We scout vineyards for growers, looking for early disease, and our people can't walk enough rows in a season. I want a robot vehicle that drives itself down the alley and photographs the vines on both sides in one pass, in pairs so we get depth. We'll build about 20 a year ourselves and look after them in the field with ordinary hand tools.

It has to stay under 1.6 m wide, 1.4 m long, 2.4 m high and 250 kg. Growers' alleys differ, so we need to set the wheel track anywhere from 800 to 1,000 mm. Cover crop and prunings must pass between the wheels, 500 wide and 400 high. It should do 2 m/s, climb 20 % while scouting and turn round inside a 2 m circle. Between scouting jobs it hauls up to 390 kg along near-level farm tracks. Our racks bolt down with M8 on a 38.1 mm grid. Plan on three hours of driving at 350 W average. Our chargers are for 44 V batteries, and an empty robot must be moving again in ten minutes. The picture gear should last a 16-hour day.

Sun, shade or night mustn't matter to the pictures, and smear must stay under 0.5 mm at full speed. Cameras start about 1 m above ground and go up to 1.5 m later in the season. Our satellite receiver is 126 across, 142 high, has a 5/8-11 thread underneath and must sit above foliage 1.7 m tall. Everything lives outdoors, so IP54. One stop button, please, and it must also stop the robot if its lead breaks.

# The design

### What the alley and the cargo ask

Scouting, the robot weighs about 237 kg: 235 kg of parts, and 2 kg of cables and grease. With 390 kg of cargo it is 627 kg, or 1,538 N on each wheel. I take rolling resistance on soil as 8 % of the weight.

- Climbing 20 % while scouting needs 2,325 N x (0.196 + 0.08) = 642 N. On a 430 tyre that is 34 N m a wheel.
- Turning on the spot scrubs the tyres sideways. At 870 track and a friction of 0.8 it takes 66 N m a wheel when scouting, and 174 N m with full cargo.

So each wheel gets 40 N m steadily and 140 N m for seconds.

### Turning without steering gear

Steered wheels would spare the ground. But a wheel with its mounting is about 430 by 242, and sweeps a circle of 490 when it swivels. At 800 track that leaves 310 between the wheels, and the brief wants 500. Fixed wheels that turn by skidding leave 582. The robot's farthest corner then sweeps 1.68 m at the 870 track I set, and 1.76 m at 1,000.

The price is scuffed soil at the row ends. Above about 265 kg of cargo on grippy ground (245 at the narrowest track), 140 N m no longer turns it on the spot, and it must drive an arc.

### A motor in each wheel

Chains from two central motors would have to come down beside the wheels, through mud and prunings, so each wheel carries its own motor. A direct drive doesn't fit. The bought motor, with a stator 110 across and 14 long, gives about 1.5 N m. One 160 across and 60 long, about all that the drum holds, would give nine times that: 14 N m.

Two planetary stages therefore share one ring gear of 108 teeth, module 1.5, with suns of 24 and planets of 42. Ring and wheel turn while the second carrier stands still, which gives 5.5² - 1 = 29.25 to 1. The second stage passes 118 of the 140 N m, or 118 / 0.081 / 3 = 490 N a planet, so its planets are 42CrMo4 steel. The first passes 22 N m, 90 N a planet. That is 90 / (10 x 1.5 x 0.4) = 15 MPa at the tooth roots for seconds, and 4 steadily; acetal yields at about 65 cold and 30 at 80 degrees. At 115 rpm the wheel runs 2.59 m/s.

The axle stands still, and its ends pass the 140 N m into the fork, 70 each if they share it evenly. The 12 mm flats of an M16 end, bearing on a 4 mm leg, would see about 940 MPa at their edges. A torque collar with flats 28 wide in a 6 mm dropout brings that to about 90 MPa.

### Forks that straddle the tyre

A one-sided arm would twist under the wheel load, so each wheel sits in a fork of 4 mm S355MC with 25 beside the tyre. The outer leg is welded on, because so deep a U can't be folded in one piece. Sliding sideways under full cargo, a wheel pushes with 0.8 x 1,538 = 1,230 N. With both ends of the legs held, each bends by 1,230 / 2 x 385 / 2 = 118 N m, or 135 MPa in the 330 x 4 plate at the top. When two wheels briefly carry everything it is 269 MPa, at which S235 would yield. Folded edges stiffen the legs below that.

A shelf over each tyre carries a battery or a main switch. It lies 33 above the lugs and 47 above the carcass, so that clods and stones carried round can pass.

### A frame that slides

A welded frame can't change its track. Bolts through the tubes would fix the steps and put holes where the bending is worst. So the square tubes, 40 wide in S355 with a wall of 1.5 lengthwise and 4 across, are only clamped. Saddles hold the forks to two cross tubes, and folded clamp halves hold twelve crossings of tube and rail.

At 1,000 track, with cargo and mast gear (450 kg) all on the inner rails, each support of a cross tube takes 1,104 N at 367 from the rail. That is 405 N m on 5,537 mm³, or 73 MPa. A full sideways slide on two wheels asks more: 2 x 1,230 N x 0.628 m = 1,545 N m beside the saddle, and less farther in, as the leading wheels' load bends the tube the other way. A wall of 1.5 would yield at 975; the wall of 4 yields at 1,966, which leaves a factor of 1.27.

The deck is 38.1 slotted 6063 profile, so M8 screws hold anywhere between its clamps. Its four rails stand 114.3, 266.7 and 114.3 apart and the two members under them 228.6, all whole steps of 38.1. Set by battery and mast alone they would stand 116, 244 and 208 apart, up to 17.5 off the racks' holes. The lower clamps are 112 long, so that neighbours don't touch, and foam strips 12 thick fill the 11.8 on each side of the payload battery. The four mast posts are 38.1 tube with holes every 38.1.

### Light that beats the sun

To freeze the picture, the lamps flash for 0.165 ms. At 2.59 m/s that smears 0.43 mm. Twelve LEDs a head take 26 A at 42 V, 1.1 kW. Burning steadily, two heads would empty the 2,560 Wh payload battery in little over an hour. Flashed ten times a second they average 1.8 W a head.

The two cameras stand 76 apart. With a 6 mm lens and a sensor about 6.7 wide, each sees 447 mm of vine at 400 mm, so 83 % overlaps. At 200 apart it would be 55 %. Both sit on one bracket on a 12 mm plate, and a hood keeps lamp light off the lenses.

### Two supplies

Two 44 V, 15 Ah packs hold 1,320 Wh, which is 3.8 hours at 350 W. They slide out of the near forks, so a charged pair replaces them in minutes. Computer, cameras, network, receiver, fan and flashes draw about 110 W from a separate 12.8 V, 200 Ah battery, which lasts 23 hours and is charged in place.

### Making twenty a year

Laser cutting, folding, sawing and machining need little tooling of their own, and suit forks, clamps, rails and plates. Hub shells and covers, 80 of each a year, are sand-cast in A356 and turned, with the bearing seat cut in the same chucking as its neighbours. Lens hoods, head covers and small housings are printed in PA12. Motors, bearings, seals, tyres, connectors, cameras and batteries are bought.

### Cables

Power and bus cables enter the forks above the packs and main switches, pass slots in the outer legs and end in plugs at the controllers. Head cables are tied and enter the computer box through slit grommets in its sides, so the lid lifts off alone. The lowest cable in the middle hangs about 490 above ground.

### Assembly and service

Hubs are greased and closed first, and the tyre slides on afterwards. Shelves and wheels go into the forks and controllers onto them, and the lengthwise tubes join near and far forks. Then come cross tubes, deck, payload battery, mast, heads and console, and last the cables, side covers and packs. One rim flange unscrews to change a tyre with the gearbox shut. The payload battery comes out only after the mast's shelf.

### Check against the brief

- Width 1,459, length 1,260, height 2,117: met.
- Mass about 237 kg by estimate: to be tested on the first one. That leaves 13 kg for the scanners and brakes named below.
- Track 800 to 1,000: met; the nearest clamps leave room at both ends, and the cables between the two sides are cut for the widest track, 130 longer than at 870.
- Space between the wheels 582 x 490 at the narrowest track: met, with the cables' slack tied up.
- Speed 2.59 m/s: met. 20 % scouting: met, 34 of 40 N m.
- Turning circle 1.76 m at the widest track: met without cargo. Must it also turn that tightly with over 245 kg aboard, which would take stronger drives?
- 390 kg: to be tested. With battery and mast in place, racks find room mainly on the deck's outer ends. The drives hold about 4 % of slope steadily. There are no springs, so two wheels may briefly carry everything; with a full sideways slide the fork tops then reach 269 MPa. Their S355 leaves a factor of 1.32 if the axle keeps the legs' feet from turning; a sideways pull on a loaded fork must show that, and that the saddle doesn't slip along its tube. The cross tubes keep a factor of 1.27 in the same slide.
- M8 on a 38.1 grid: met along the rails and across them, in the stretches that clamps, battery and mast leave free.
- Three hours, 44 V and the ten-minute change: met with a spare pair of packs, until they age below 80 % of their 1,320 Wh. 16 hours for the picture gear: met for a single day, with 23 hours in a full battery. Its 10 A charger then needs about 14 hours, and the night leaves 8. Do such days follow each other? That would take a 20 A charger, with leads to suit.
- Smear 0.43 mm: met if the cameras' exposure is set to the same 0.165 ms, as sunlight smears for as long as the shutter is open. Sun, shade and night: to be tested.
- Camera height: 1,055, and twelve holes up 1,512: met, with head cables ordered 460 longer than the lowest place needs.
- Receiver's foot at 1,975, on a 5/8-11 stud: met.
- Both sides in pairs in one pass: met, with one head a side.
- Driving itself: to be tested. Receiver, inertial sensor and computer are there, but the software isn't part of this design. Seeing a person in its path: missed. An outdoor safety laser scanner at each end, looking out over the 400 high cover crop, must open the stop circuit, its range set by the measured stopping distance; mounts, supply and wiring are to be worked out. It misses anyone lying in the crop, so the rows must be closed to people while the robot drives itself.
- Hand tools: met for track, cameras and tyres, with a small torque wrench for the clamps.
- IP54: to be tested. The LEDs face the weather on a varnished board.
- Stop: a pressed button or a broken lead drops relays that short the motor windings; to be tested. This is no parking brake. The robot creeps on a slope, so it is parked across it. Holding still on a slope: missed. Two wheels need spring-applied brakes that hold without current, 2,325 N x 0.196 x 0.215 m = 98 N m between them on 20 %; their room at the hubs is to be worked out.

The model that follows doesn't have the scanners and the brakes yet. No robot goes out before it has both.

design.py (build123d, millimetres) builds the pieces and their assembly, and ends with product, the parts list, where each made piece names the folder of its shop programs. Part 1 of 5:

FILE: design.py
"""Vineyard scouting robot: four hub-motor wheels under a clamped tube frame, a perforated mast and two strobe-lit stereo heads.

x runs across the row, y along it away from the console, z up.
"""
import math
from collections import defaultdict, namedtuple
from copy import copy
from functools import cache

from build123d import *


INCH = 25.4
SIDES = (-1, 1)
CORNERS = [(sx, sy) for sy in SIDES for sx in SIDES]

# ---------------------------------------------------------------- chassis
TRACK, WHEELBASE = 870, 762
TYRE_R, FORK_TOP = 215, 608
TUBE, TUBE_WALL, TUBE_R = 40, 1.5, 3
CROSS_WALL, CROSS_R = 4, 8  # the cross tubes' thicker wall has rounder corners
CROSS_TUBE, LONG_TUBE, DRAIN_HOLE = 1372, 1220, (4, 25)  # the hole's size, and how far it is from each end
LONG_TUBE_X, LONG_TUBE_Y = 59, -660  # from the fork's middle; near end
PROFILE = 1.5 * INCH  # slotted rails, posts and their hole pitch
DECK_MEMBER, DECK_Y = 1346, (-127, 101.6)  # members and rails stand whole hole pitches apart
BASE_RAIL, INNER_RAIL_X = 914, 3.5 * PROFILE
CLAMP_T, CLAMP_R, CLAMP_LENGTH, CLAMP_WIDTH, CLAMP_HEIGHT = 5, 7.5, 114, 100, 54
CLAMP_PLAY, CLAMP_BOLT = 1.2, 36  # beside the member; from the crossing's middle
TUBE_DRAW, RAIL_DRAW = 0.1, 2.3  # how far each member stands proud of its half
CAP_T = 4

# ---------------------------------------------------------------- fork: origin under the middle of its top, +x outward
FORK_T, FORK_R, FORK_IN = 4, 4, 80
FORK_Z = FORK_TOP - FORK_T
LEG, LEG_TOP, LEG_FOOT = 405, 165, 89  # length; half widths
LEG_AXLE = FORK_Z - FORK_R - TYRE_R
LIP, LIP_WIDTH = 16, 70
INNER_FLANGE, INNER_FLANGE_ANGLE, OUTER_FLANGE, FLANGE_CHAMFER = 30, 30, 45, 20
CABLE_SLOT, CABLE_SLOT_Y, CABLE_LANE_Y = (64, 28), 53, 49  # the lane lies between pack and tube clamp
MUD_GAP = 33
SHELF_T, SHELF_Z, SHELF_HALF, SHELF_FLANGE, SHELF_BOLT_Z = 3, 2 * TYRE_R + MUD_GAP - FORK_Z, 132, 26, 17
CLAMP_SIDE_BOLT, SHELF_BOLT = (121, 62), (112, -FORK_R - SHELF_Z - SHELF_BOLT_Z)  # across and down the leg
TOP_SCREW_X, TOP_SCREW_Y, TOP_SCREW_HOLE = 32, (76, 126), 10.5
LIP_SCREW_X, LIP_SCREW_Z = 26, -13
FIT_IN, SIDE_BOLT_PLAY = FORK_IN - 0.4, 3  # half width of what goes between the legs; how far a tube clamp's bolt slides in its slot
TUBE_CLAMP_T, TUBE_CLAMP_Y, TUBE_CLAMP_FLANGE = 6, 60, (96, 140, 28)
SADDLE_LENGTH, SADDLE_FOOT, SADDLE_SCREW, SADDLE_LOCK_X, SADDLE_DRAW = 140, (86, 21), (30, 39), 58, 0.5
NUT_BAR = (76, 25, 6)
COVER_T, COVER_R, COVER_TOP, COVER_FOOT, COVER_TAB = 2, 4, 4, 359, 20
COVER_Z = FORK_T + FORK_R + OUTER_FLANGE - COVER_T
COVER_SCREW_Y, COVER_SCREW_Z = (80, 320), 37
DROPOUT, SEAM_TAB = (80, 60, 6), (110, 30, 6)  # the tabs' place, width and depth
PACK, PACK_NOSE, CRADLE_T, CRADLE_SCREW = (140, 335, 68), 185, 6, (45, 80)
PACK_CAP, PACK_SCREW = 22, (65, 29)  # the end cap's length; its screws from the middle of its face
PACK_HANDLE, HANDLE_Z, HANDLE_GRIP, HANDLE_CHEEK = (146, 46), (41, 56), 13, 9  # width and reach; underside and top
HANDLE_PIVOT, HANDLE_RIVET, LATCH_BAR = (9, 47), (38, 47), (120, 20)  # reach and height; width and reach
SWITCH_HOUSING, SWITCH_WALL, SWITCH_Z, GLAND_X = (110, 190, 70), 3, 34, (-26, 0, 26)
PACK_SWITCH, SWITCH_NECK, SWITCH_SCREW, SWITCH_STUD = (60, 60, 45), 44, 24, (6, 12, 18)  # the studs' size, length and pitch
RESISTOR, RESISTOR_SCREW, RESISTOR_LUG, RESISTOR_BOSS = (28, 14, 14), (9, 10), 25, 6

# ---------------------------------------------------------------- hub motor: z along the axle, +z outward
MODULE, SUN_TEETH, PLANET_TEETH, BACKLASH = 1.5, 24, 42, 0.1
RING_TEETH = SUN_TEETH + 2 * PLANET_TEETH
STAGE = RING_TEETH / SUN_TEETH
RATIO = (1 + STAGE) ** 2 - 1
ORBIT, PLANET_ANGLES = MODULE * (SUN_TEETH + PLANET_TEETH) / 2, (0, 120, 240)
PRESS, LIGHT_PRESS, BEARING_GRIP = 0.08, 0.06, 0.02  # interference: as a rule, of the stator hub on the axle, of a housing on its bearing
BEAD_R, RIM_HALF, RIM_R, RIM_T = 101.5, 38, 116, 5  # 8 inch bead seat, 3 inch rim
TYRE_HALF, LUG_HEIGHT, LUGS, BEAD_GRIP = 55, 14, 16, 1
BOSS_R, BOSS_Z, DISH_Z, DISH_R = 26, 73, 55, 88
SPOKES, SPOKE_WIDTH, SPOKE_HEIGHT = 6, 4, 3
HUB_SCREW_R, FLANGE_BORE_R = 96, 89
VALVE_R, VALVE_ANGLE, AIR_WAY, AIR_WAY_Z = 94, 30, 4, 20
RING_R, RING_Z, RING_WIDTH = 90, -31, 35
DOWEL, DOWEL_OUT, DOWEL_R, RING_PLAY = (4, 16), 6, 86.5, 0.1  # three dowels drive the shell from radial slots of the ring gear, hot or cold
MAIN_BEARING, ROTOR_BEARING, PLANET_BEARING = (17, 40, 12, 24.4), (20, 32, 7, 23.8), (10, 26, 8, 15.1)  # 6203, 6804, 6000
MAIN_BEARING_Z, SEAL = 53, (25, 35, 7)
AXLE_THREAD, AXLE_FLATS, AXLE_ENDS, AXLE_BORE = 16, 12, (-109, 98), 9
AXLE_SHOULDER, AXLE_PLUG = MAIN_BEARING_Z + MAIN_BEARING[2] - 0.5, 10
TORQUE_FLANGE, TORQUE_FLATS, TORQUE_PLAY = 40, 28, (0.04, 0.16)  # the collar's play on the journal, and over the axle's flats
AXLE_COLLAR_Z, AXLE_SEAT_D, LEAD_SLOT_Z = (28, 31), 22, (38, 52)
KEY, KEY_Z, KEYWAY_DEPTH = (6, 18), -42, 3.5  # DIN 6885
STATOR_R, STATOR_BORE_R, STACK_Z, STATOR_TEETH, AIR_GAP, MAGNETS = 55, 35, (18, 32), 18, 0.6, 20
STATOR_PIN, STATOR_PIN_Z = (3, 6), 21.5  # it clocks the stator's teeth to the Hall sensors
HALL_Z, HALL_R, HALL_BORE_R, HALL_SCREW_R, BOARD_T = 37, 60, 16, 27, 1.6
ROTOR_Z, ROTOR_WEB_R = 6, 60
SUN_FACE, SUN_BORE, CARRIER_T, CARRIER_R = 14, 24, 7, 60
FIRST_CARRIER_Z, FIXED_CARRIER_Z = -9, -32  # the faces that carry the pins
PIN_COLLAR, FIRST_PLANET_FACE, SECOND_PLANET_FACE, PLANET_LIP = (14, 4), 10, 12, 2
THRUST_R, THRUST_GAP = 15, 0.3
SPACER_LENGTH, BUSH_LENGTH, BUSH_Z = 23.2, 22, -31.5

# ---------------------------------------------------------------- motor controller, behind the side cover
CASE, CASE_Y, CASE_POCKET, CASE_FLOOR, CASE_LEDGE = (168, 152, 36), 200, (136, 140), 4, (104, 10)
CASE_SCREW, LID_SCREW_Y, LID_T, CORD, CORD_GROOVE = (79, 48), (-66, 0, 66), 3, 3, 2  # the foam cord is squeezed by a third
DRIVE_BOARD, DRIVE_BOARD_SCREW, HALL_PLUG = (128, 128), (58, 58), (33, 42)
BRIDGE_Y = -16  # the drive board is laid out from here, at the foot of its bridge
PACK_TERMINAL, BUS_PLUGS, PHASE_TERMINALS = (-32, -29), [(10, -32), (36, -32)], [(x, 63) for x in (-28, 0, 19)]
SOCKET_Z, POWER_SOCKET_X, BUS_SOCKET_X = 22, -26, (0, 26)
M12_CONNECTOR, MOTOR_CONNECTOR = (16, 12, 8, 34), (20, 19, 8, 40)  # panel thread, coupling, and how far socket and plug stand out
THERMAL_PAD, THERMAL_PAD_Y = (90, 20, 2), 13

# ---------------------------------------------------------------- mast
RAIL_Z = FORK_TOP + TUBE + PROFILE / 2
POST_HOLES, POST_WALL, BOLT_HOLE = 32, 2.3, 8.4
POST_Z = RAIL_Z + PROFILE / 2
MAST_TOP = POST_Z + POST_HOLES * PROFILE
CROSS_RAIL, SIDE_RAIL, ARM = 12 * PROFILE, 368, 381
POST_X, POST_Y = (CROSS_RAIL + PROFILE) / 2, (SIDE_RAIL + PROFILE) / 2
SHELF_TOP, ARM_TOP = POST_Z + 6 * PROFILE, POST_Z + 12 * PROFILE
SLOT, SLOT_LIP, SLOT_ROOM, SLOT_DEPTH, CORE_HOLE = 8.2, 2.6, 22, 12.3, 6.8
FACE_GROOVE, FACE_GROOVE_AT = 0.5, (8, 12.5)  # depth; from the middle of a face
ANGLE_T, ANGLE_LEG, ANGLE_HOLES = 6, 75, (PROFILE / 2, 1.5 * PROFILE)
BATTERY, TIE_PLATE_T, TIE_PLATE_Y = (205, 532, 215), 6, 100
BATTERY_Z, BATTERY_LID_Z, BATTERY_STOP = FORK_Z + PROFILE, BATTERY[2] - 12, 2 * INNER_RAIL_X + PROFILE
BATTERY_BAR, BATTERY_BAR_Y, BAR_PAD, BAR_GAP, PILLAR = (2 * INNER_RAIL_X + 24, 30, 6), 25, (200, 30, 6), 4, (15, 3)
BATTERY_PACKING = (12, 300, 30)  # foam, squeezed by 0.2 between battery and side rail
CHARGER, CHARGER_Y, ISOLATOR_Y = (52, 150, 66), -85, 110

# ---------------------------------------------------------------- camera head: x along the row, y up, z outward from the head plate
HEAD_Z, HEAD_PLATE = 1055, (2 * POST_Y + PROFILE, 124, 12)
HEAD, HEAD_SHEET_T, HEAD_TAB, HEAD_TAB_HOLE, LENS_WINDOW = (300, 170), 2, (200, 226), 6, (120, 38)
HEAD_COVER = (HEAD[0], 165)  # 5 lower than the sheet, to go into the powder bed
HEAD_COVER_DEPTH, HEAD_WALL, HEAD_COVER_SCREW, HEAD_COVER_END_SCREW, SHEET_SCREW = 43, 3, (135, 74), 141, (143, 38)
WELL_MOUTH, WELL_FOOT = (160, 86, 7), (120, 80, 10)  # the cameras stand in a well of the cover: width, height and middle
SOCKET_PANEL, SOCKET_PANEL_AT, SOCKET_PITCH = (90, 26, 2), (-57, -60), 27
FOAM_TAPE, FOAM_GAP, LENS_HOLE, LENS_SEAL = 1.5, 1, 36, (26.5, 37.5, 8)
SPACER, SPACER_WALL = (270, 86, 26), 4
SINK, SINK_BASE, FINS, FIN_T = (280, 170, 26), 12, 26, 2
FIN_PITCH = (SINK[1] - FIN_T) / (FINS - 1)
SINK_Z, SINK_WINDOW, SINK_WINDOW_R = HEAD_SHEET_T + SPACER[2], (148, 66), 8
STACK_SCREW, HOOD_SCREW_X, HOOD_SCREW, LED_LEAD_X = (100, 5 * FIN_PITCH), 84, (45, 6 * FIN_PITCH), -128
LED_END_SCREW, LED_EDGE_SCREW = (135, 9 * FIN_PITCH), (115, 12 * FIN_PITCH)
LED_Z, LED_D, LED_FACE_D, LED_HEIGHT = SINK_Z + SINK[2], 34, 24, 4
LEDS = [(x, sy * 67) for x in (-69, -23, 23, 69) for sy in SIDES] + [(sx * 112, sy * 25) for sx, sy in CORNERS]
HOOD, HOOD_TUBE, HOOD_MOUTH, HOOD_THROAT, PANE = (186, 98, 14), (146, 64, 26), (142, 60), (132, 50), (140, 58, 2)
CAMERA, BASELINE, CAMERA_BRACKET_T = (29, 29, 30), 76, 3
CAMERA_SCREW, CAMERA_FOOT_SCREW = (9, 18), (12, 36)
CAMERA_PLUG, DATA_PLUG, TRIGGER_PLUG = 16, (6.5, 14), (-8, 10)  # length; height and diameter of each
STROBE_VOLTS, FLASH_AMPS, FLASH_DUTY = 42, 2.2, 0.165e-3 * 10  # each LED; 0.165 ms ten times a second
STROBE_BOARD, STROBE_X, STROBE_SCREW, STROBE_LIFT = (60, 110), -103, (25, 50), 6
STROBE_INLET, STROBE_TRIGGER, LAMP_PLUG_X, PLUG_HEIGHT = (0, -48.5), (-24, 0), 13.5, 9

# ---------------------------------------------------------------- receiver, boxes and console
RECEIVER_PLATE, RECEIVER_PLATE_Y, RECEIVER_STUD, STRAP_X, STRAP_BOLT, STRAP_T = (220, 225, 5), 15, (30, 62), 88, 24, 5
RECEIVER_POST, RECEIVER, RECEIVER_TURN = (25, 65), (126, 142), 10
RECEIVER_NECK, RECEIVER_RIM_R = [(23, 0), (35, 32), (60, 60)], 60.5  # radius and height
BUMPER_WIDTH, BUMPER_TOP, FLUTE_D, FLUTE_ANGLES, FLUTE_TOP = 50, 105, 8, (32, 58), 92
RADOME_Z, RADOME_R, RADOME_CROWN = 98, (59.5, 56), 4
PORT_Z, PORT_HOOD, WHIP = 38, (45, 59), (-11, -51)  # the hood's width, and how far it stands from the axis
BOX, BOX_T, BOX_Z = (304, 362, 152), 2, SHELF_TOP + 2
BOX_LIP, BOX_GASKET, BOX_GAP = 14, (20, 3), 2  # spacers let the lid squeeze its foam by a third
LID_SCREW, BOX_BRACKET, BOX_BRACKET_Z = (138, 170), (40, 144, 3), (50, 120)
ENTRY, ENTRY_Z, ENTRY_BAND, ENTRY_LINK, ENTRY_BOSS = (336, 98, 8), 62, 26, 10, (22, 13)  # the bosses' size and height
ENTRY_Y, ENTRY_HOLE_Y, GROMMET = 90, (-39, -13, 13, 39), (9, 16, 20)  # bore, seat and collar
COMPUTER, COMPUTER_AT = (110, 110, 72), (0, 105)
NETWORK, NETWORK_AT = (60, 100, 80), (0, -75)
FUSES, FUSES_AT = (50, 70, 36), (85, 15)
CONVERTER, CONVERTER_AT, CONVERTER_SCREW = (100, 78, 20), (90, 60), (43, 31)
FAN, FAN_AT, FAN_SCREW, OUTLET_AT, VENT = (80, 80, 25), (-102, 128), 71.5 / 2, (90, -100), (5, 62)
FILTER = (84, 84, 8)
SENSOR_X, SENSOR_BOX, SENSOR_BOX_Z, SENSOR_TAB_T, SENSOR_WALL = 159, (97, 64, 41), -79, 5, 2.5
SENSOR_LID, SENSOR_KNOB, IMU = (110, 71, 6), (39, -14), (40, 30, 18)
CONSOLE_POST, CONSOLE_POST_Z, CONSOLE_CLIP_Z = 30, (562, 1030), (783, 882)
CONSOLE_POST_Y = -WHEELBASE / 2 - TUBE / 2 - CONSOLE_POST / 2
U_BOLT_Z, U_BOLT_SPAN, U_BOLT_LEG, BACK_PLATE = (592, 676), CONSOLE_POST + 6, 90, (60, 110, 6)
POST_BRACKET, POST_BRACKET_T, POST_BRACKET_PLAY = (90, 12), 3, 0.4  # width, and how far it reaches past the tube
CONSOLE, CONSOLE_AT, CONSOLE_TILT, CONSOLE_SCREW = (165, 115, 28), (-15, -70, 10), 30, (74, 49)
BEZEL_T, VISOR, SCREEN, DISPLAY = 10, 55, (122, 70), (132, 84, 25)
TOWER, TOWER_Z, CONSOLE_LEAD_X = 44, (-40, 73), (-22, 14, 40)
TOWER_HEAD, TOWER_ROOM, TOWER_CAP_T, TOWER_SCREW, CONTACTS = (64, 46), (46, 38), 4, (27.5, 15), (40, 30, 28)
PENDANT, PENDANT_AT = (38, 92, 24), (105, -4)
HOLSTER_MAGNET, HOLSTER_MAGNET_Y, KEEPER = (10, 3), (-6, 18), (20, 56, 1)

EDGE_BREAK = 0.3  # on the cut edges of what is too long for the tumbler
PITCH = {3: 0.5, 4: 0.7, 5: 0.8, 6: 1, 8: 1.25, 12: 1.75, 16: 2}
ON, UNDER = (Align.CENTER, Align.CENTER, Align.MIN), (Align.CENTER, Align.CENTER, Align.MAX)
FROM_EDGE = (Align.CENTER, Align.MIN)
X, Y, Z = Vector(1, 0, 0), Vector(0, 1, 0), Vector(0, 0, 1)
FLIP = Rot(180, 0, 0)


# ================================================================ modelling features
def frame(origin, z_dir, x_dir=None):
    return Plane(origin=origin, z_dir=z_dir, x_dir=x_dir).location


def four(x, y, z=0):
    return [Pos(sx * x, sy * y, z) for sx, sy in CORNERS]


def around(radius, z, angles):
    return [Rot(0, 0, angle) * Pos(radius, 0, z) for angle in angles]


def chamfered(points):
    """The corners of an outline; a third number chamfers that corner."""
    corners = []
    for k, (a, b, *size) in enumerate(points):
        for near in (points[k - 1], points[(k + 1) % len(points)]) if size else ():
            share = size[0] / math.dist((a, b), near[:2])
            corners.append((a + (near[0] - a) * share, b + (near[1] - b) * share))
        if not size:
            corners.append((a, b))
    return corners


def section(points, plane=Plane.XZ):
    with BuildSketch(plane) as sketch:
        Polygon(*chamfered(points), align=None)
    return sketch.sketch


def slab(width, height, radius=0, plane=Plane.XY):
    with BuildSketch(plane) as sketch:
        RectangleRounded(width, height, radius) if radius else Rectangle(width, height)
    return sketch.sketch


Bore = namedtuple("Bore", "at d depth pitch blind sink reamed", defaults=(0, False, 0, False))  # at: the mouth, +z out of the metal


def tapped(spots, d, depth, blind=False, pitch=None, **kind):
    return [Bore(at, d, depth, pitch or PITCH[d], blind, **kind) for at in spots]


def drilled(spots, d, depth, **kind):
    return [Bore(at, d, depth, **kind) for at in spots]


def drill(bores):
    """Plain, tapped and countersunk holes; a blind thread is drilled three pitches deeper."""
    kinds = defaultdict(list)
    for bore in bores:
        kinds[bore[1:]].append(bore.at)
    for (d, depth, pitch, blind, sink, _), spots in kinds.items():
        core, floor = round(d - pitch + 0.01, 1) / 2, depth + 3 * pitch
        mouth = [(0, 0), (sink / 2, 0), (d / 2, (d - sink) / 2)] if sink else [(0, 0), (d / 2, 0)]
        end = [(core, -depth), (core, -floor), (0, -floor - 0.6 * core)] if blind else [(0, -depth)]
        with BuildPart() as tool:
            revolve(section(list(dict.fromkeys([*mouth, (d / 2, -depth), *end]))), Axis.Z)
        with Locations(*spots):
            add(tool.part, mode=Mode.SUBTRACT)


Fold = namedtuple("Fold", "edge length gap angle flange")


class Panel:
    """A flat face of a sheet-metal piece, with the flanges that are folded from it."""

    def __init__(self, sketch, thick, radius=0, at=Location()):
        self.sketch, self.thick, self.radius, self.at, self.folds = sketch, thick, radius, at, []

    def axis_height(self, angle):
        return self.thick + self.radius if angle > 0 else -self.radius

    def fold(self, start, end, angle, sketch, gap=0):
        """A flange to the left of the line from start to end; gap is a window through the middle of the bend."""
        run = Vector(end) - Vector(start)
        edge, pivot = frame(Vector(start) + run / 2, Z, run), Pos(0, 0, self.axis_height(angle))
        flange = Panel(sketch, self.thick, self.radius, self.at * edge * pivot * Rot(angle, 0, 0) * pivot.inverse())
        self.folds.append(Fold(edge, run.length, gap, angle, flange))
        return flange


def form(panel, broken=False, root=()):
    """Extrudes a panel, revolves its bends and goes on with its flanges; broken takes the sharpness off its cut edges."""
    with BuildPart() as flat:
        extrude(panel.sketch, panel.thick, dir=Z)
        bends = [*root, *[Plane(fold.edge * Rot(90, 0, 0)) for fold in panel.folds]]
        bent = lambda edge: any(all(abs(plane.to_local_coords(edge @ k).Z) < 0.01 for k in (0, 0.5, 1)) for plane in bends)
        straight = flat.edges().filter_by(Plane.XY).filter_by(GeomType.LINE)
        if free := [edge for edge in straight if broken and edge.length > 5 and not bent(edge)]:
            chamfer(free, EDGE_BREAK)
    add(panel.at * flat.part)
    for fold in panel.folds:
        hinge = Plane(panel.at * fold.edge)
        with BuildSketch(Plane.XZ) as cut:
            Rectangle(fold.length, panel.thick, align=FROM_EDGE)
            if broken:
                chamfer(cut.vertices(), EDGE_BREAK)
            if fold.gap:
                Rectangle(fold.gap, panel.thick, align=FROM_EDGE, mode=Mode.SUBTRACT)
        axis = Axis(hinge.origin + hinge.z_dir * panel.axis_height(fold.angle), hinge.x_dir * math.copysign(1, fold.angle))
        revolve(hinge.location * cut.sketch, axis, abs(fold.angle))
        form(fold.flange, broken, [Plane.XZ])


def hole_rims(part, *sizes):
    """Both edges of the round holes of these diameters."""
    return part.edges().filter_by(GeomType.CIRCLE).filter_by(lambda edge: edge.is_closed and round(2 * edge.radius, 1) in sizes)


def tab(length, height, corner=3):
    """A plain flange with rounded outer corners."""
    with BuildSketch() as sketch:
        Rectangle(length, height, align=FROM_EDGE)
        fillet(sketch.vertices().group_by(Axis.Y)[-1], corner)
    return sketch.sketch


def gear_points(teeth, thickness, root, tip):
    """For each tooth, three points up one involute flank and three down the other."""
    pitch_r = MODULE * teeth / 2
    base = pitch_r * math.cos(math.radians(20))
    involute = lambda r: math.tan(math.acos(min(1, base / r))) - math.acos(min(1, base / r))
    flank = [(r, thickness / 2 / pitch_r + involute(pitch_r) - involute(r)) for r in (root, pitch_r, tip)]
    spots = [(r, -half) for r, half in flank] + flank[::-1]
    return [[(r * math.cos(a + k * math.tau / teeth), r * math.sin(a + k * math.tau / teeth)) for r, a in spots] for k in range(teeth)]


def spur_points(teeth):
    return gear_points(teeth, math.pi * MODULE / 2 - BACKLASH, MODULE * (teeth / 2 - 1.25), MODULE * (teeth / 2 + 1))


def gear(points):
    with BuildSketch() as sketch:
        with BuildLine():
            for tooth, following in zip(points, points[1:] + points[:1]):
                ThreePointArc(*tooth[:3])
                Line(*tooth[2:4])
                ThreePointArc(*tooth[3:])
                Line(tooth[5], following[0])
        make_face()
    return sketch.sketch


# ================================================================ standard parts
SOCKET = {3: 2.5, 4: 3, 5: 4, 6: 5, 8: 6}
ACROSS_FLATS = {6: 10, 8: 13, 12: 18, 16: 24}
CLINCH = {4: (5.4, 7.9, 2), 6: (8.7, 11, 4)}  # hole, body and its height


def shank(d, length):
    return [(d / 2, 0), (d / 2, -length, min(0.6, 0.12 * d)), (0, -length)]


def hexagon(across, z):
    with BuildSketch(Plane.XY.offset(z)) as sketch:
        RegularPolygon(across / 2, 6, major_radius=False)
    return sketch.sketch


def make_cap_screw(d, length):
    head = {3: 5.5, 4: 7, 5: 8.5, 6: 10, 8: 13}[d] / 2
    with BuildPart() as screw:
        revolve(section([(0, d), (head, d, 0.09 * d), (head, 0), *shank(d, length)]), Axis.Z)
        extrude(hexagon(SOCKET[d], d), -0.55 * d, mode=Mode.SUBTRACT)
    return screw.part


def make_button_screw(d, length):
    head, high = {4: 7.6, 5: 9.5, 6: 10.5, 8: 14}[d] / 2, 0.55 * d
    with BuildPart() as screw:
        with BuildSketch(Plane.XZ):
            with BuildLine():
                Polyline((head, 0.15 * high), (head, 0), *chamfered(shank(d, length)), (0, high), (0.4 * head, high))
                ThreePointArc((0.4 * head, high), (0.77 * head, 0.65 * high), (head, 0.15 * high))
            make_face()
        revolve(axis=Axis.Z)
        extrude(hexagon(SOCKET[d] * 0.8, high), -0.6 * high, mode=Mode.SUBTRACT)
    return screw.part


def make_flanged_button_screw():
    """ISO 7380-2, M8 x 16."""
    with BuildPart() as screw:
        add(make_button_screw(8, 16))
        Cylinder(17.8 / 2, 1.5, align=ON)
    return screw.part


def make_countersunk_screw(d, length):
    with BuildPart() as screw:
        revolve(section([(0, 0), (1.12 * d, 0), (d / 2, -0.62 * d), *shank(d, length)[1:]]), Axis.Z)
        extrude(hexagon(SOCKET[d] * 0.8, 0), -0.44 * d, mode=Mode.SUBTRACT)
    return screw.part


def make_pan_screw(d, length):
    with BuildPart() as screw:
        revolve(section([(0, 0.8 * d), (0.53 * d, 0.8 * d), (0.93 * d, 0.36 * d), (0.93 * d, 0), *shank(d, length)]), Axis.Z)
        with Locations((0, 0, 0.8 * d)):
            Box(0.9 * d, 0.2 * d, 0.45 * d, align=UNDER, mode=Mode.SUBTRACT)
            Box(0.2 * d, 0.9 * d, 0.45 * d, align=UNDER, mode=Mode.SUBTRACT)
    return screw.part


def make_hex_bolt(d, length):
    with BuildPart() as bolt:
        revolve(section([(0, 0), *shank(d, length)]), Axis.Z)
        extrude(hexagon(ACROSS_FLATS[d], 0), {6: 4, 8: 5.3, 12: 7.5}[d])
    return bolt.part


def make_flange_bolt():
    """DIN 6921, M8 x 16."""
    with BuildPart() as bolt:
        revolve(section([(0, 2.6), (6, 2.6), (9, 1.2), (9, 0), *shank(8, 16)]), Axis.Z)
        extrude(hexagon(ACROSS_FLATS[8], 0), 8)
    return bolt.part


def make_nut(d, collar=0, high=None):
    high = high or {6: 5.2, 8: 6.8, 12: 10.8, 16: 14.8}[d]
    with BuildPart() as nut:
        extrude(hexagon(ACROSS_FLATS[d], 0), high)
        if collar:
            with Locations((0, 0, high)):
                Cone(0.47 * ACROSS_FLATS[d], 0.4 * ACROSS_FLATS[d], collar, align=ON)
        Hole(d / 2)
    return nut.part


def make_lock_nut(d):
    return make_nut(d, 0.3 * d)


def make_ring(bore, outside, width):
    """A washer, spacer or bush."""
    with BuildPart() as ring:
        Cylinder(outside / 2, width, align=ON)
        Hole(bore / 2)
    return ring.part


def make_inner_ring(bearing):
    bore, _, width, race = bearing
    with BuildPart() as ring:
        revolve(section([(bore / 2, 0, 0.3), (race / 2, 0), (race / 2, width), (bore / 2, width, 0.3)]), Axis.Z)
    return ring.part


def make_outer_ring(bearing):
    """With the balls and seals."""
    _, outside, width, race = bearing
    inner, land = race / 2 + 0.05, outside / 2 - 0.12 * (outside - race) - 0.8
    with BuildPart() as ring:
        revolve(section([(inner, 0.3), (land, 0.3), (land, 0), (outside / 2, 0, 0.3), (outside / 2, width, 0.3),
                         (land, width), (land, width - 0.3), (inner, width - 0.3)]), Axis.Z)
    return ring.part


def make_clinch_nut(d):
    hole, body, high = CLINCH[d]
    with BuildPart() as nut:
        revolve(section([(d / 2, -0.9), (hole / 2, -0.9), (hole / 2, 0), (body / 2, 0), (body / 2, high), (d / 2, high)]), Axis.Z)
    return nut.part


def make_dowel(d, length):
    with BuildPart() as dowel:
        Cylinder(d / 2, length, align=ON)
        chamfer(dowel.edges().filter_by(GeomType.CIRCLE), 0.1 * min(d, length))
    return dowel.part


def make_panel_socket(connector):
    """Keyed; its leads end in plugs and lugs that pass its hole."""
    thread, coupling, stands, _ = connector
    with BuildPart() as socket:
        Cylinder(thread / 2, 8, align=UNDER)
        extrude(hexagon(thread + 3, 0), 3)
        Cylinder(coupling / 2, stands + 8, align=ON)
    return socket.part


def make_cable_plug(connector):
    """Locked on its socket by the sleeve."""
    _, coupling, _, length = connector
    inner, sleeve = coupling / 2 + 0.05, coupling / 2 + 2.5
    with BuildPart() as plug:
        revolve(section([(0, 8), (inner, 8), (inner, 0), (sleeve, 0, 0.5), (sleeve, 12), (sleeve - 1, 12), (sleeve - 1, length - 12), (5.5, length), (0, length)]), Axis.Z)
    return plug.part


def make_vent_plug():
    with BuildPart() as vent:
        Cylinder(M12_CONNECTOR[0] / 2, 10, align=UNDER)
        extrude(hexagon(M12_CONNECTOR[0] + 3, 0), 3)
        revolve(section([(0, 3), (8, 3), (8, 10, 1.5), (0, 10)]), Axis.Z)
    return vent.part


def make_panel_nut():
    with BuildPart() as nut:
        extrude(hexagon(M12_CONNECTOR[0] + 3, 0), 2.8)
        Hole(M12_CONNECTOR[0] / 2)
    return nut.part


def make_slot_nut(holes):
    """Slide-in nut for the 8 slot; z = 0 is the rail's face."""
    half = [(3.9, -0.8), (3.9, -SLOT_LIP), (9, -SLOT_LIP), (9, -6), (5, -10)]
    with BuildPart() as nut:
        extrude(section(half + [(-y, z) for y, z in half[::-1]], Plane.YZ), (holes - 1) * PROFILE / 2 + 10, both=True)
        with GridLocations(PROFILE, 0, holes, 1):
            Hole(4)
    return nut.part


def make_tube_cap(wall=TUBE_WALL, radius=TUBE_R):
    plug = TUBE - 2 * wall
    with BuildPart() as cap:
        extrude(slab(TUBE, TUBE, radius), CAP_T)
        chamfer(cap.edges().group_by(Axis.Z)[-1], 1.5)
        extrude(slab(plug, plug, radius - wall), -12)
        extrude(slab(plug - 5, plug - 5, 1), -12, mode=Mode.SUBTRACT)
    return cap.part


def make_rail_cap():
    with BuildPart() as cap:
        extrude(slab(PROFILE, PROFILE, 3), CAP_T)
        chamfer(cap.edges().group_by(Axis.Z)[-1], 1)
        revolve(section([(0, CAP_T + 1.5), (7, CAP_T + 1.5, 1), (7, 0), *shank(CORE_HOLE + PRESS, 12)]), Axis.Z)
    return cap.part


def make_u_bolt():
    """Square U-bolt M6 round the console post; the legs point along +z."""
    half = U_BOLT_SPAN / 2
    with BuildPart() as bolt:
        with BuildLine(Plane.XZ) as path:
            FilletPolyline((-half, U_BOLT_LEG), (-half, -3), (half, -3), (half, U_BOLT_LEG), radius=5)
        with BuildSketch(Plane.XY.offset(U_BOLT_LEG)):
            with Locations((-half, 0)):
                Circle(3)
        sweep(path=path.line)
    return bolt.part


def make_cable_clip():
    with BuildPart() as clip:
        with BuildSketch(Plane.XZ):
            with Locations((14, 6)):
                Circle(6)
            with Locations((3, 1)):
                Rectangle(22, 2)
            with Locations((14, 6)):
                Circle(4, mode=Mode.SUBTRACT)
        extrude(amount=6, both=True)
        Hole(3.3)
    return clip.part


def make_insert(d, length):
    with BuildPart() as insert:
        Cylinder((d + 1) / 2, length, align=UNDER)
        Hole(d / 2)
    return insert.part


# ================================================================ fork
LEG_AT = frame((FORK_IN, 0, -FORK_R), X, -Y)  # the outer leg: x across it, y down, z outward
LEG_TAPER = math.atan2(LEG_TOP - LEG_FOOT, LEG)


def leg_edge(side, y, inset=0):
    """A point of the leg's slanted edge."""
    return side * (LEG_TOP - y * math.tan(LEG_TAPER) - inset / math.cos(LEG_TAPER)), y


def axle_slot(d, flats):
    """For a round of d with two flats; open at the leg's foot, with a lead-in."""
    with BuildSketch() as slot:
        with Locations((0, LEG_AXLE)):
            Circle(d / 2 + 0.15)
            Rectangle(d, 2 * d, align=FROM_EDGE)
            Rectangle(flats, 4 * d, mode=Mode.INTERSECT)
        with Locations((0, LEG)):
            RegularPolygon(flats / 2 + 1.5, 4)
    return slot.sketch


def seam_tabs(play=0):
    """They key the outer leg to the fork for welding."""
    x, width, depth = SEAM_TAB
    with BuildSketch() as tabs:
        with Locations((-x, LIP), (x, LIP)):
            Rectangle(width + play, depth, align=FROM_EDGE)
    return tabs.sketch


def leg_sketch(top):
    with BuildSketch() as leg:
        Polygon(leg_edge(-1, top), leg_edge(1, top), leg_edge(1, LEG), leg_edge(-1, LEG), align=None)
        add(axle_slot(AXLE_THREAD + 1, AXLE_FLATS + 1), mode=Mode.SUBTRACT)
        with Locations((0, CABLE_SLOT_Y)):
            SlotOverall(*CABLE_SLOT, mode=Mode.SUBTRACT)
        with Locations((0, CLAMP_SIDE_BOLT[1])), GridLocations(2 * CLAMP_SIDE_BOLT[0], 0, 2, 1):
            SlotCenterToCenter(SIDE_BOLT_PLAY, 9, rotation=90, mode=Mode.SUBTRACT)
        with Locations((0, SHELF_BOLT[1])), GridLocations(2 * SHELF_BOLT[0], 0, 2, 1):
            Circle(3.5, mode=Mode.SUBTRACT)
    return leg.sketch


def fold_edges(leg, top, angle, height, rise):
    """Stiffens both edges of a leg; the flanges stand higher than their bends by rise."""
    half = (LEG - top) / math.cos(LEG_TAPER) / 2
    for side in SIDES:
        outline = [(-side * half, 0), (side * (half + rise), 0), (side * (half + rise), height, FLANGE_CHAMFER), (-side * half, height, 10)]
        leg.fold(*[leg_edge(side, top), leg_edge(side, LEG)][::-side], angle, section(outline, Plane.XY))


def fork_sheet():
    half = FORK_IN - FORK_R
    top = Panel(slab(2 * half, 2 * LEG_TOP), FORK_T, FORK_R)
    for side in SIDES:
        top.fold((-side * LIP_WIDTH / 2, side * LEG_TOP), (side * LIP_WIDTH / 2, side * LEG_TOP), -90, tab(LIP_WIDTH, LIP))
    rim = section([leg_edge(-1, 0), leg_edge(1, 0), leg_edge(1, LIP), leg_edge(-1, LIP)], Plane.XY) + seam_tabs()
    top.fold((half, LEG_TOP), (half, -LEG_TOP), -90, rim)
    leg = top.fold((-half, -LEG_TOP), (-half, LEG_TOP), -90, leg_sketch(0))
    fold_edges(leg, 12, INNER_FLANGE_ANGLE, INNER_FLANGE, 0)
    return top


TOP_SCREWS = [at for y in TOP_SCREW_Y for at in four(TOP_SCREW_X, y, FORK_T)]
LIP_SCREWS = [frame((sx * LIP_SCREW_X, sy * (LEG_TOP + FORK_R + FORK_T), LIP_SCREW_Z), Y * sy) for sx, sy in CORNERS]
FORK_HOLES = drilled(TOP_SCREWS, TOP_SCREW_HOLE, FORK_T, sink=17.92) + drilled(LIP_SCREWS, 6.6, FORK_T)
SADDLE_THREADS = tapped(four(*SADDLE_SCREW, FORK_T), 8, FORK_T)
NUT_BAR_THREADS = tapped([Pos(side * SADDLE_SCREW[0], 0) for side in SIDES], 8, NUT_BAR[2])


def make_fork():
    """Top and inner leg; the outer leg is welded on, as the brake can't close so deep a U"""
    with BuildPart() as fork:
        form(fork_sheet(), broken=True)
        beside, bevel = FORK_IN - FORK_R - LIP_WIDTH / 2, EDGE_BREAK * math.sqrt(2)  # the top's ends, on both sides of each lip
        with Locations(*[at for z in (0, FORK_T) for at in four((LIP_WIDTH + beside) / 2, LEG_TOP, z)]):
            Box(beside - 2 * EDGE_BREAK, bevel, bevel, rotation=(45, 0, 0), mode=Mode.SUBTRACT)
        drill(FORK_HOLES + SADDLE_THREADS)
    return fork.part


def make_nut_bar():
    """Welded under the fork's top, between the tubes, and tapped with it for the saddle's screws."""
    with BuildPart() as bar:
        Box(*NUT_BAR, align=UNDER)
        drill(NUT_BAR_THREADS)
    return bar.part


def cover_screws(inset):
    """On the outer leg's flanges, inset from the leg's edge."""
    normal = lambda side: Vector(side * math.cos(LEG_TAPER), math.sin(LEG_TAPER))
    return [frame(Vector(*leg_edge(side, y), COVER_SCREW_Z) - normal(side) * inset, normal(side)) for side in SIDES for y in COVER_SCREW_Y]


def outer_leg_sheet():
    leg = Panel(leg_sketch(LIP) - seam_tabs(0.3), FORK_T, FORK_R)
    fold_edges(leg, LIP, 90, OUTER_FLANGE, LIP - COVER_TOP)
    return leg


OUTER_LEG_HOLES = (drilled(cover_screws(-FORK_R - FORK_T), 4.5, FORK_T, sink=8.96)
                   + tapped([Pos(0, CASE_Y) * at for at in four(*CASE_SCREW, FORK_T)], 4, FORK_T))


def make_outer_leg():
    with BuildPart() as leg:
        form(outer_leg_sheet(), broken=True)
        drill(OUTER_LEG_HOLES)
    return leg.part


def make_slot_grommet():
    """Lines the outer leg's slot; z = 0 on the leg's outside"""
    with BuildPart() as grommet:
        for grown, depth in ((0, -FORK_T), (6, 1.5)):
            with BuildSketch():
                SlotOverall(*[size + grown for size in CABLE_SLOT])
                SlotOverall(*[size - 3 for size in CABLE_SLOT], mode=Mode.SUBTRACT)
            extrude(amount=depth)
    return grommet.part


COVER_INSET = COVER_R + COVER_T - FORK_R + 0.5
COVER_NUTS = [Pos(0, 0, -COVER_Z) * at * FLIP for at in cover_screws(COVER_INSET - COVER_R)]
SIDE_COVER_HOLES = drilled([at * FLIP * Pos(0, 0, COVER_T) for at in COVER_NUTS], CLINCH[4][0], COVER_T)


def side_cover_sheet():
    setback = (COVER_R + COVER_T) * math.tan(math.pi / 8)
    top = COVER_TOP + FLANGE_CHAMFER + setback
    edge = lambda side, y: leg_edge(side, y, COVER_INSET)
    width = 2 * edge(1, top)[0]
    face = Panel(section([edge(-1, top), edge(1, top), edge(1, COVER_FOOT), edge(-1, COVER_FOOT)], Plane.XY), COVER_T, COVER_R)
    bevel = FLANGE_CHAMFER * math.sqrt(2) - 2 * setback
    slope = face.fold(edge(1, top), edge(-1, top), -45, Pos(0, bevel / 2) * slab(width, bevel))
    slope.fold((-width / 2, bevel), (width / 2, bevel), -45, tab(width, COVER_Z + COVER_T - FLANGE_CHAMFER - setback - FORK_T - 1.5, 2))
    for side in SIDES:
        ends = [edge(side, top + 14), edge(side, COVER_FOOT)]
        face.fold(*ends[::-side], -90, tab(math.dist(*ends), COVER_TAB))
    return face


def make_side_cover():
    with BuildPart() as cover:
        form(side_cover_sheet(), broken=True)
        drill(SIDE_COVER_HOLES)
    return cover.part


def tube_clamp_sheet():
    """Lies under both lengthwise tubes; four screws at 5 N m draw it up against them, and then its side bolts are tightened in their slots."""
    half, end = FIT_IN - 2 * TUBE_CLAMP_T, LEG_TOP + FORK_R - 2 * TUBE_CLAMP_T
    first, last, depth = TUBE_CLAMP_FLANGE
    plate = Panel(Pos(0, (TUBE_CLAMP_Y + end) / 2) * slab(2 * half, end - TUBE_CLAMP_Y), TUBE_CLAMP_T, TUBE_CLAMP_T)
    plate.fold((-LIP_WIDTH / 2, end), (LIP_WIDTH / 2, end), 90, tab(LIP_WIDTH, depth))
    for side in SIDES:
        plate.fold(*[(side * half, first), (side * half, last)][::-side], -90, tab(last - first, depth, 6))
    return plate


TUBE_CLAMP_Z = -TUBE - TUBE_CLAMP_T
TUBE_CLAMP_BOLTS = [frame((side * FIT_IN, CLAMP_SIDE_BOLT[0], -FORK_R - CLAMP_SIDE_BOLT[1] - TUBE_CLAMP_Z), X * side) for side in SIDES]
TUBE_CLAMP_HOLES = (tapped([Pos(side * TOP_SCREW_X, y, TUBE_CLAMP_T) for side in SIDES for y in TOP_SCREW_Y], 8, TUBE_CLAMP_T)
                    + tapped(TUBE_CLAMP_BOLTS, 8, TUBE_CLAMP_T)  # no nuts, as the pack slides between these flanges
                    + tapped([frame((side * LIP_SCREW_X, LEG_TOP + FORK_R, LIP_SCREW_Z - TUBE_CLAMP_Z), Y) for side in SIDES], 5, TUBE_CLAMP_T))


def make_tube_clamp():
    with BuildPart() as clamp:
        form(tube_clamp_sheet())
        drill(TUBE_CLAMP_HOLES)
    return clamp.part


def shelf_sheet():
    half = FIT_IN - 2 * SHELF_T
    with BuildSketch() as floor:
        Rectangle(2 * half, 2 * SHELF_HALF)
        with Locations(*four(*CRADLE_SCREW)):
            Circle(2.75, mode=Mode.SUBTRACT)
    shelf = Panel(floor.sketch, SHELF_T, SHELF_T)
    for side in SIDES:
        shelf.fold((side * half, side * SHELF_HALF), (side * half, -side * SHELF_HALF), 90, tab(2 * SHELF_HALF, SHELF_FLANGE, 8))
    return shelf


SHELF_BOLTS = [frame((sx * FIT_IN, sy * SHELF_BOLT[0], SHELF_BOLT_Z), X * sx) for sx, sy in CORNERS]
SHELF_HOLES = drilled(SHELF_BOLTS, CLINCH[6][0], SHELF_T)


def make_shelf():
    with BuildPart() as shelf:
        form(shelf_sheet())
        drill(SHELF_HOLES)
    return shelf.part


SADDLE_IN, SADDLE_FOOT_Z = TUBE / 2 + FORK_R - TUBE_R, FORK_T + SADDLE_DRAW - TUBE
SADDLE_LOCKS = [frame((side * SADDLE_LOCK_X, -SADDLE_IN - FORK_T, -TUBE / 2 + 2), -Y) for side in SIDES]
SADDLE_HOLES = tapped(SADDLE_LOCKS, 5, FORK_T) + drilled(four(*SADDLE_SCREW, SADDLE_FOOT_Z), 9, FORK_T)


def saddle_sheet():
    half, drop, foot = SADDLE_IN - FORK_R, -SADDLE_FOOT_Z - 2 * FORK_R, SADDLE_FOOT[0] / 2
    top = Panel(slab(SADDLE_LENGTH, 2 * half), FORK_T, FORK_R)
    with BuildSketch() as wall:
        add(tab(SADDLE_LENGTH, drop - 4, 4))
        Rectangle(2 * foot, drop, align=FROM_EDGE)
    for side in SIDES:
        down = top.fold((-side * SADDLE_LENGTH / 2, side * half), (side * SADDLE_LENGTH / 2, side * half), -90, wall.sketch)
        down.fold((-foot, drop), (foot, drop), 90, tab(*SADDLE_FOOT, 10))
    return top


def make_saddle():
    with BuildPart() as saddle:
        form(saddle_sheet())
        drill(SADDLE_HOLES)
    return saddle.part


def dropout_sheet():
    """Welded inside each leg; the flats of a torque collar pass the motor's reaction into it."""
    with BuildSketch() as plate:
        with Locations(Pos(0, LEG) * Rot(0, 0, 180)):
            add(tab(*DROPOUT[:2], 12))
        add(axle_slot(TORQUE_FLANGE, TORQUE_FLATS + 0.4), mode=Mode.SUBTRACT)
    return Panel(plate.sketch, DROPOUT[2])


def make_dropout():
    with BuildPart() as plate:
        form(dropout_sheet())
    return plate.part

# ================================================================ frame
def clamp_sheet(size, draw, length=CLAMP_LENGTH):
    """One half of a clamp: its member runs along y through both flanges, and is drawn down onto the other half's member."""
    rise, window = CLAMP_R + CLAMP_T, size + CLAMP_PLAY
    half = length / 2 - rise
    with BuildSketch() as base:
        Rectangle(CLAMP_WIDTH, 2 * half)
        Rectangle(window, 2 * half, mode=Mode.SUBTRACT)
    with BuildSketch() as flange:
        add(tab(CLAMP_WIDTH, CLAMP_HEIGHT - rise, 26))
        add(tab(window, size - draw - rise, TUBE_R), mode=Mode.SUBTRACT)
    clamp = Panel(base.sketch, CLAMP_T, CLAMP_R)
    for side in SIDES:
        clamp.fold((-side * CLAMP_WIDTH / 2, side * half), (side * CLAMP_WIDTH / 2, side * half), 90, flange.sketch, window)
    return clamp


CLAMP_BOLTS = [at * FLIP for at in four(CLAMP_BOLT, CLAMP_BOLT)]
LOWER_CLAMP_HOLES, UPPER_CLAMP_HOLES = tapped(CLAMP_BOLTS, 8, CLAMP_T), drilled(CLAMP_BOLTS, 9, CLAMP_T)


def make_lower_clamp():
    """Its two strips come to lie on the rail, and the bolts spring their ends up by about 0.5.

    The milled seats then pull the tube against the rail with 4.7 kN, and with 2.6 kN at the least within the tolerances."""
    with BuildPart() as clamp:
        form(clamp_sheet(TUBE, TUBE_DRAW, CLAMP_LENGTH - 2))  # neighbours on a cross tube stand 114.3 apart
        drill(LOWER_CLAMP_HOLES)
    return clamp.part


def make_upper_clamp():
    with BuildPart() as clamp:
        form(clamp_sheet(PROFILE, RAIL_DRAW))
        drill(UPPER_CLAMP_HOLES)
    return clamp.part


def tube_section(size, wall=TUBE_WALL, radius=TUBE_R):
    with BuildSketch() as sketch:
        RectangleRounded(size, size, radius)
        RectangleRounded(size - 2 * wall, size - 2 * wall, max(radius - wall, 1), mode=Mode.SUBTRACT)
    return sketch.sketch


CROSS_TUBE_HOLES = drilled([frame((sx * TUBE / 2, 0, sz * (CROSS_TUBE / 2 - DRAIN_HOLE[1])), X * sx) for sx, sz in CORNERS], DRAIN_HOLE[0], CROSS_WALL)


def make_cross_tube():
    with BuildPart() as tube:
        extrude(tube_section(TUBE, CROSS_WALL, CROSS_R), CROSS_TUBE / 2, both=True)
        drill(CROSS_TUBE_HOLES)
    return tube.part


def make_long_tube():
    with BuildPart() as tube:
        extrude(tube_section(TUBE), LONG_TUBE / 2, both=True)
    return tube.part


@cache
def rail_section():
    """1.5 inch profile with four 8 slots, and two fine grooves on each side of each."""
    face = PROFILE / 2
    floor, shoulder = face - SLOT_DEPTH, SLOT_ROOM / 2 + 2
    half = [(face + 1, SLOT / 2), (face - SLOT_LIP, SLOT / 2), (face - SLOT_LIP, SLOT_ROOM / 2), (shoulder, SLOT_ROOM / 2), (floor, floor - 2)]
    with BuildSketch() as sketch:
        RectangleRounded(PROFILE, PROFILE, 3)
        with PolarLocations(0, 4):
            Polygon(*half, *[(x, -y) for x, y in half[::-1]], align=None, mode=Mode.SUBTRACT)
            with Locations(*[(face, side * y) for y in FACE_GROOVE_AT for side in SIDES]):
                RegularPolygon(FACE_GROOVE, 4, mode=Mode.SUBTRACT)
        Circle(CORE_HOLE / 2, mode=Mode.SUBTRACT)
        with Locations(*four(face - 4, face - 4)):
            Circle(2.2, mode=Mode.SUBTRACT)
    return sketch.sketch


def rail(length):
    with BuildPart() as profile:
        extrude(rail_section(), length / 2, both=True)
    return profile.part


def make_deck_member():
    return rail(DECK_MEMBER)


def make_base_rail():
    return rail(BASE_RAIL)


def make_cross_rail():
    return rail(CROSS_RAIL)


def make_side_rail():
    return rail(SIDE_RAIL)


def make_arm():
    """Its ends have no caps, so their edges are broken."""
    with BuildPart() as arm:
        extrude(rail_section(), ARM / 2, both=True)
        chamfer(arm.edges().filter_by(Plane.XY), EDGE_BREAK)
    return arm.part


def make_battery_stop():
    return rail(BATTERY_STOP)


POST_BORES = drilled([frame(way * PROFILE / 2 + Z * (k + 0.5) * PROFILE, way) for way in (X, Y, -X, -Y) for k in range(POST_HOLES)],
                     BOLT_HOLE, POST_WALL, sink=BOLT_HOLE + 2 * EDGE_BREAK)


def post_section():
    return tube_section(PROFILE, POST_WALL, 1.5)


def make_post():
    with BuildPart() as post:
        extrude(post_section(), POST_HOLES * PROFILE)
        chamfer(post.edges().filter_by(Plane.XY), EDGE_BREAK)
        drill(POST_BORES)
    return post.part


FOOT_HOLES = [Pos(s, 0, ANGLE_T) for s in ANGLE_HOLES]
UPRIGHT_HOLES = [frame((ANGLE_T, 0, s), X) for s in ANGLE_HOLES]
ANGLE_BORES = drilled(FOOT_HOLES + UPRIGHT_HOLES, BOLT_HOLE, ANGLE_T)


def make_angle_bracket():
    """Its foot lies along x, its upright along z."""
    with BuildPart() as bracket:
        extrude(section([(0, 0), (ANGLE_LEG, 0), (ANGLE_LEG, ANGLE_T), (ANGLE_T, ANGLE_T), (ANGLE_T, ANGLE_LEG), (0, ANGLE_LEG)]), PROFILE / 2, both=True)
        drill(ANGLE_BORES)
    return bracket.part


def tie_plate_sheet():
    with BuildSketch() as plate:
        RectangleRounded(PROFILE, 2 * PROFILE, 3)
        with GridLocations(0, PROFILE, 1, 2):
            Circle(BOLT_HOLE / 2, mode=Mode.SUBTRACT)
    return Panel(plate.sketch, TIE_PLATE_T)


def make_tie_plate():
    with BuildPart() as plate:
        form(tie_plate_sheet())
    return plate.part


BAR_SCREWS = [Pos(side * INNER_RAIL_X, 0, BATTERY_BAR[2]) for side in SIDES]
BAR_HOLES = drilled(BAR_SCREWS, 9, BATTERY_BAR[2])
PILLAR_LENGTH = BATTERY_Z + BATTERY_LID_Z + BAR_GAP - POST_Z - PROFILE


def make_battery_bar():
    """Stands on two pillars, and holds the payload battery down through a foam pad."""
    with BuildPart() as bar:
        Box(*BATTERY_BAR, align=ON)
        drill(BAR_HOLES)
    return bar.part


def make_pillar():
    d, wall = PILLAR
    return make_ring(d - 2 * wall, d, PILLAR_LENGTH)


def make_battery_packing():
    """Fills the room between the payload battery and a side rail."""
    with BuildPart() as packing:
        Box(*BATTERY_PACKING)
    return packing.part


def make_bar_pad():
    with BuildPart() as pad:
        Box(*BAR_PAD, align=UNDER)
    return pad.part


# ================================================================ wheel and hub motor
CROWN_R = TYRE_R - LUG_HEIGHT
CARCASS = [(RIM_R, RIM_HALF), (152, TYRE_HALF - 2), (186, TYRE_HALF - 9), (CROWN_R, 0)]
TREAD = [(172, TYRE_HALF - 1), (186, TYRE_HALF), (200, TYRE_HALF - 2), (TYRE_R, 0)]
LUG_BAR = [(-43, -8), (-21, -16), (53, 66), (25, 66)]
TYRE_ROOM = [(RIM_R, 30), (152, TYRE_HALF - 8), (182, TYRE_HALF - 14), (CROWN_R - 6, 0)]


def tyre_section(points, inner_r):
    """Symmetric about the wheel's middle: bead, sidewall, shoulder and crown."""
    (bead_r, bead), side, (shoulder_r, shoulder), crown = points
    with BuildSketch(Plane.XZ) as sketch:
        with BuildLine():
            Polyline((bead_r, -bead), (inner_r, -bead), (inner_r, bead), (bead_r, bead))
            for s in SIDES:
                ThreePointArc((bead_r, s * bead), (side[0], s * side[1]), (shoulder_r, s * shoulder))
            ThreePointArc((shoulder_r, -shoulder), crown, (shoulder_r, shoulder))
        make_face()
    return sketch.sketch


def make_tyre():
    """Tubeless: both beads are tight on the shell's one-piece drum, and the air presses them against the flanges."""
    with BuildPart() as lug:
        extrude(section(LUG_BAR, Plane.YZ.offset(TYRE_R - 50)), 52, taper=6)
        revolve(Rot(0, 0, 180) * tyre_section(TREAD, 171), Axis.Z, mode=Mode.INTERSECT)
    hands = lug.part, lug.part.mirror(Plane.XY)
    with BuildPart() as tyre:
        revolve(tyre_section(CARCASS, BEAD_R - BEAD_GRIP), Axis.Z)
        add([hands[k % 2].rotate(Axis.Z, 7 + k * 180 / LUGS) for k in range(2 * LUGS)])
        revolve(tyre_section(TYRE_ROOM, BEAD_R - 2 * BEAD_GRIP), Axis.Z, mode=Mode.SUBTRACT)
    return tyre.part


def make_tyre_valve():
    """Screwed in with its sealing washer; the cap covers an 8V1 thread."""
    with BuildPart() as valve:
        revolve(section([(0, 25), (4.8, 25, 1), (4.8, 13), (3.85, 13), (3.85, 0), *shank(8, 8)]), Axis.Z)
        extrude(hexagon(11, 0), 5)
    return valve.part


FACE_Z = RIM_HALF + RIM_T
SEAT_R, SEAT_END, SEAL_R = (MAIN_BEARING[1] - BEARING_GRIP) / 2, MAIN_BEARING_Z + MAIN_BEARING[2], SEAL[1] / 2
DISH_OUTSIDE = [(BOSS_R - 1, BOSS_Z, 1), (BOSS_R, DISH_Z + 3), (BOSS_R + 3, DISH_Z), (DISH_R, FACE_Z)]
RIM_FACE, RIM_LIP = [(RIM_R - 10, FACE_Z), (RIM_R - 4, FACE_Z + 4)], [(RIM_R, FACE_Z + 4, 1), (RIM_R, RIM_HALF, 1.5)]
COVER_RIM = [(BEAD_R - 0.1, FACE_Z, 1), (BEAD_R - 0.1, RIM_HALF, 0.3)]
FLANGE_Z = FACE_Z + RIM_T
FLANGE_OUTSIDE = [(FLANGE_BORE_R, FLANGE_Z), (RIM_R - 10, FLANGE_Z), (RIM_R - 6, FLANGE_Z + 2), (RIM_R, FLANGE_Z + 2, 1)]
FLANGE_INSIDE = [RIM_LIP[1], (BEAD_R, RIM_HALF, 0.5), (BEAD_R, FACE_Z), (FLANGE_BORE_R, FACE_Z)]
DISH_INSIDE = [(82, RIM_HALF + 1), (BOSS_R + 1, DISH_Z - RIM_T)]
BEARING_BORE = [(SEAT_R, DISH_Z - RIM_T, 0.5), (SEAT_R, SEAT_END), (SEAL_R, SEAT_END), (SEAL_R, BOSS_Z, 0.5)]
RING_STOP_Z, DRUM_IN_R = RING_Z + RING_WIDTH, 83
DRUM_OUTSIDE = [(BEAD_R, RIM_HALF), (BEAD_R, -RIM_HALF, 1)]
DRUM_BORE = [(RING_R, -RIM_HALF, 1), (RING_R, RING_STOP_Z), (DRUM_IN_R, RING_STOP_Z), (DRUM_IN_R, RIM_HALF - 3)]
SPIGOT_R, SPIGOT_Z, SEAL_CORD = RING_R - 0.04, -RING_Z + 0.3, 2
SEAL_GROOVE_R, SEAL_GROOVE_Z = RING_R - 1.55, (SPIGOT_Z + 1.8, SPIGOT_Z + 4.45)
SPIGOT = [(SPIGOT_R, RIM_HALF), (SPIGOT_R, SEAL_GROOVE_Z[1]), (SEAL_GROOVE_R, SEAL_GROOVE_Z[1]), (SEAL_GROOVE_R, SEAL_GROOVE_Z[0]),
          (SPIGOT_R, SEAL_GROOVE_Z[0]), (SPIGOT_R, SPIGOT_Z, 0.6), (84, SPIGOT_Z), (83.5, RIM_HALF - 1)]
HUB_SCREW_ANGLES, COVER_SCREW_ANGLES = [30 + k * 360 / SPOKES for k in range(SPOKES)], (0, 120, 240)
DOWELS, RING_AT = around(DOWEL_R, RING_STOP_Z, PLANET_ANGLES), Pos(0, 0, RING_Z) * Rot(0, 0, 180 / RING_TEETH)
VALVE_AT = Rot(0, 0, VALVE_ANGLE) * Pos(VALVE_R, 0, FACE_Z)
AIR_WAYS = (drilled([VALVE_AT], AIR_WAY, FACE_Z - AIR_WAY_Z + 2, blind=True)
            + drilled([Rot(0, 0, VALVE_ANGLE) * frame((BEAD_R, 0, AIR_WAY_Z), X)], AIR_WAY - 1, BEAD_R - VALVE_R - 1))
SHELL_HOLES = (tapped([at * FLIP for at in around(HUB_SCREW_R, -RIM_HALF, HUB_SCREW_ANGLES)], 5, 13, blind=True)
               + tapped([at * FLIP for at in around(HUB_SCREW_R, -RIM_HALF, COVER_SCREW_ANGLES)], 4, 13, blind=True)
               + drilled([at * FLIP for at in DOWELS], DOWEL[0], DOWEL[1] - DOWEL_OUT + 1, blind=True, reamed=True)
               + AIR_WAYS + tapped([VALVE_AT], 8, 10, blind=True, pitch=1))
HUB_COVER_HOLES = (drilled(around(HUB_SCREW_R, FACE_Z, HUB_SCREW_ANGLES), 5.5, RIM_T)
                   + drilled(around(HUB_SCREW_R, FACE_Z, COVER_SCREW_ANGLES), 4.5, RIM_T, sink=8.96))
RIM_FLANGE_HOLES = drilled(around(HUB_SCREW_R, FLANGE_Z, HUB_SCREW_ANGLES), 5.5, RIM_T)


@cache
def spoke_pair():
    """Two ribs that spread from the boss to the rim."""
    with BuildPart() as pair:
        for side in SIDES:
            ends = [Vector(BOSS_R - 3, side * 4), Vector(DISH_R, side * 13)]
            at = lambda z: Plane(origin=(ends[0] + ends[1]) / 2 + Z * z, x_dir=ends[1] - ends[0])
            length = (ends[1] - ends[0]).length
            loft([slab(length + 1, SPOKE_WIDTH + 1.2, plane=at(RIM_HALF)), slab(length, SPOKE_WIDTH - 0.4, plane=at(DISH_Z + 2 * SPOKE_HEIGHT))])
        rib = [(BOSS_R - 2, DISH_Z - 1), (BOSS_R - 2, DISH_Z + SPOKE_HEIGHT + 1), (DISH_R - 4, FACE_Z + SPOKE_HEIGHT), (DISH_R - 1, FACE_Z - 1)]
        revolve(section(rib), Axis.Z, mode=Mode.INTERSECT)
    return pair.part


def make_hub_shell():
    """Drum, bead seat and the outer rim flange."""
    with BuildPart() as shell:
        revolve(section(DISH_OUTSIDE + RIM_FACE + RIM_LIP + DRUM_OUTSIDE + DRUM_BORE + DISH_INSIDE + BEARING_BORE), Axis.Z)
        with PolarLocations(0, SPOKES):
            add(spoke_pair())
        drill(SHELL_HOLES)
    return shell.part


def make_hub_cover():
    """Closes the gearbox under screws of its own; the tyre slides on over it."""
    with BuildPart() as cover:
        revolve(section(DISH_OUTSIDE + COVER_RIM + SPIGOT + DISH_INSIDE + BEARING_BORE), Axis.Z)
        with PolarLocations(0, SPOKES):
            add(spoke_pair())
        drill(HUB_COVER_HOLES)
    return cover.part
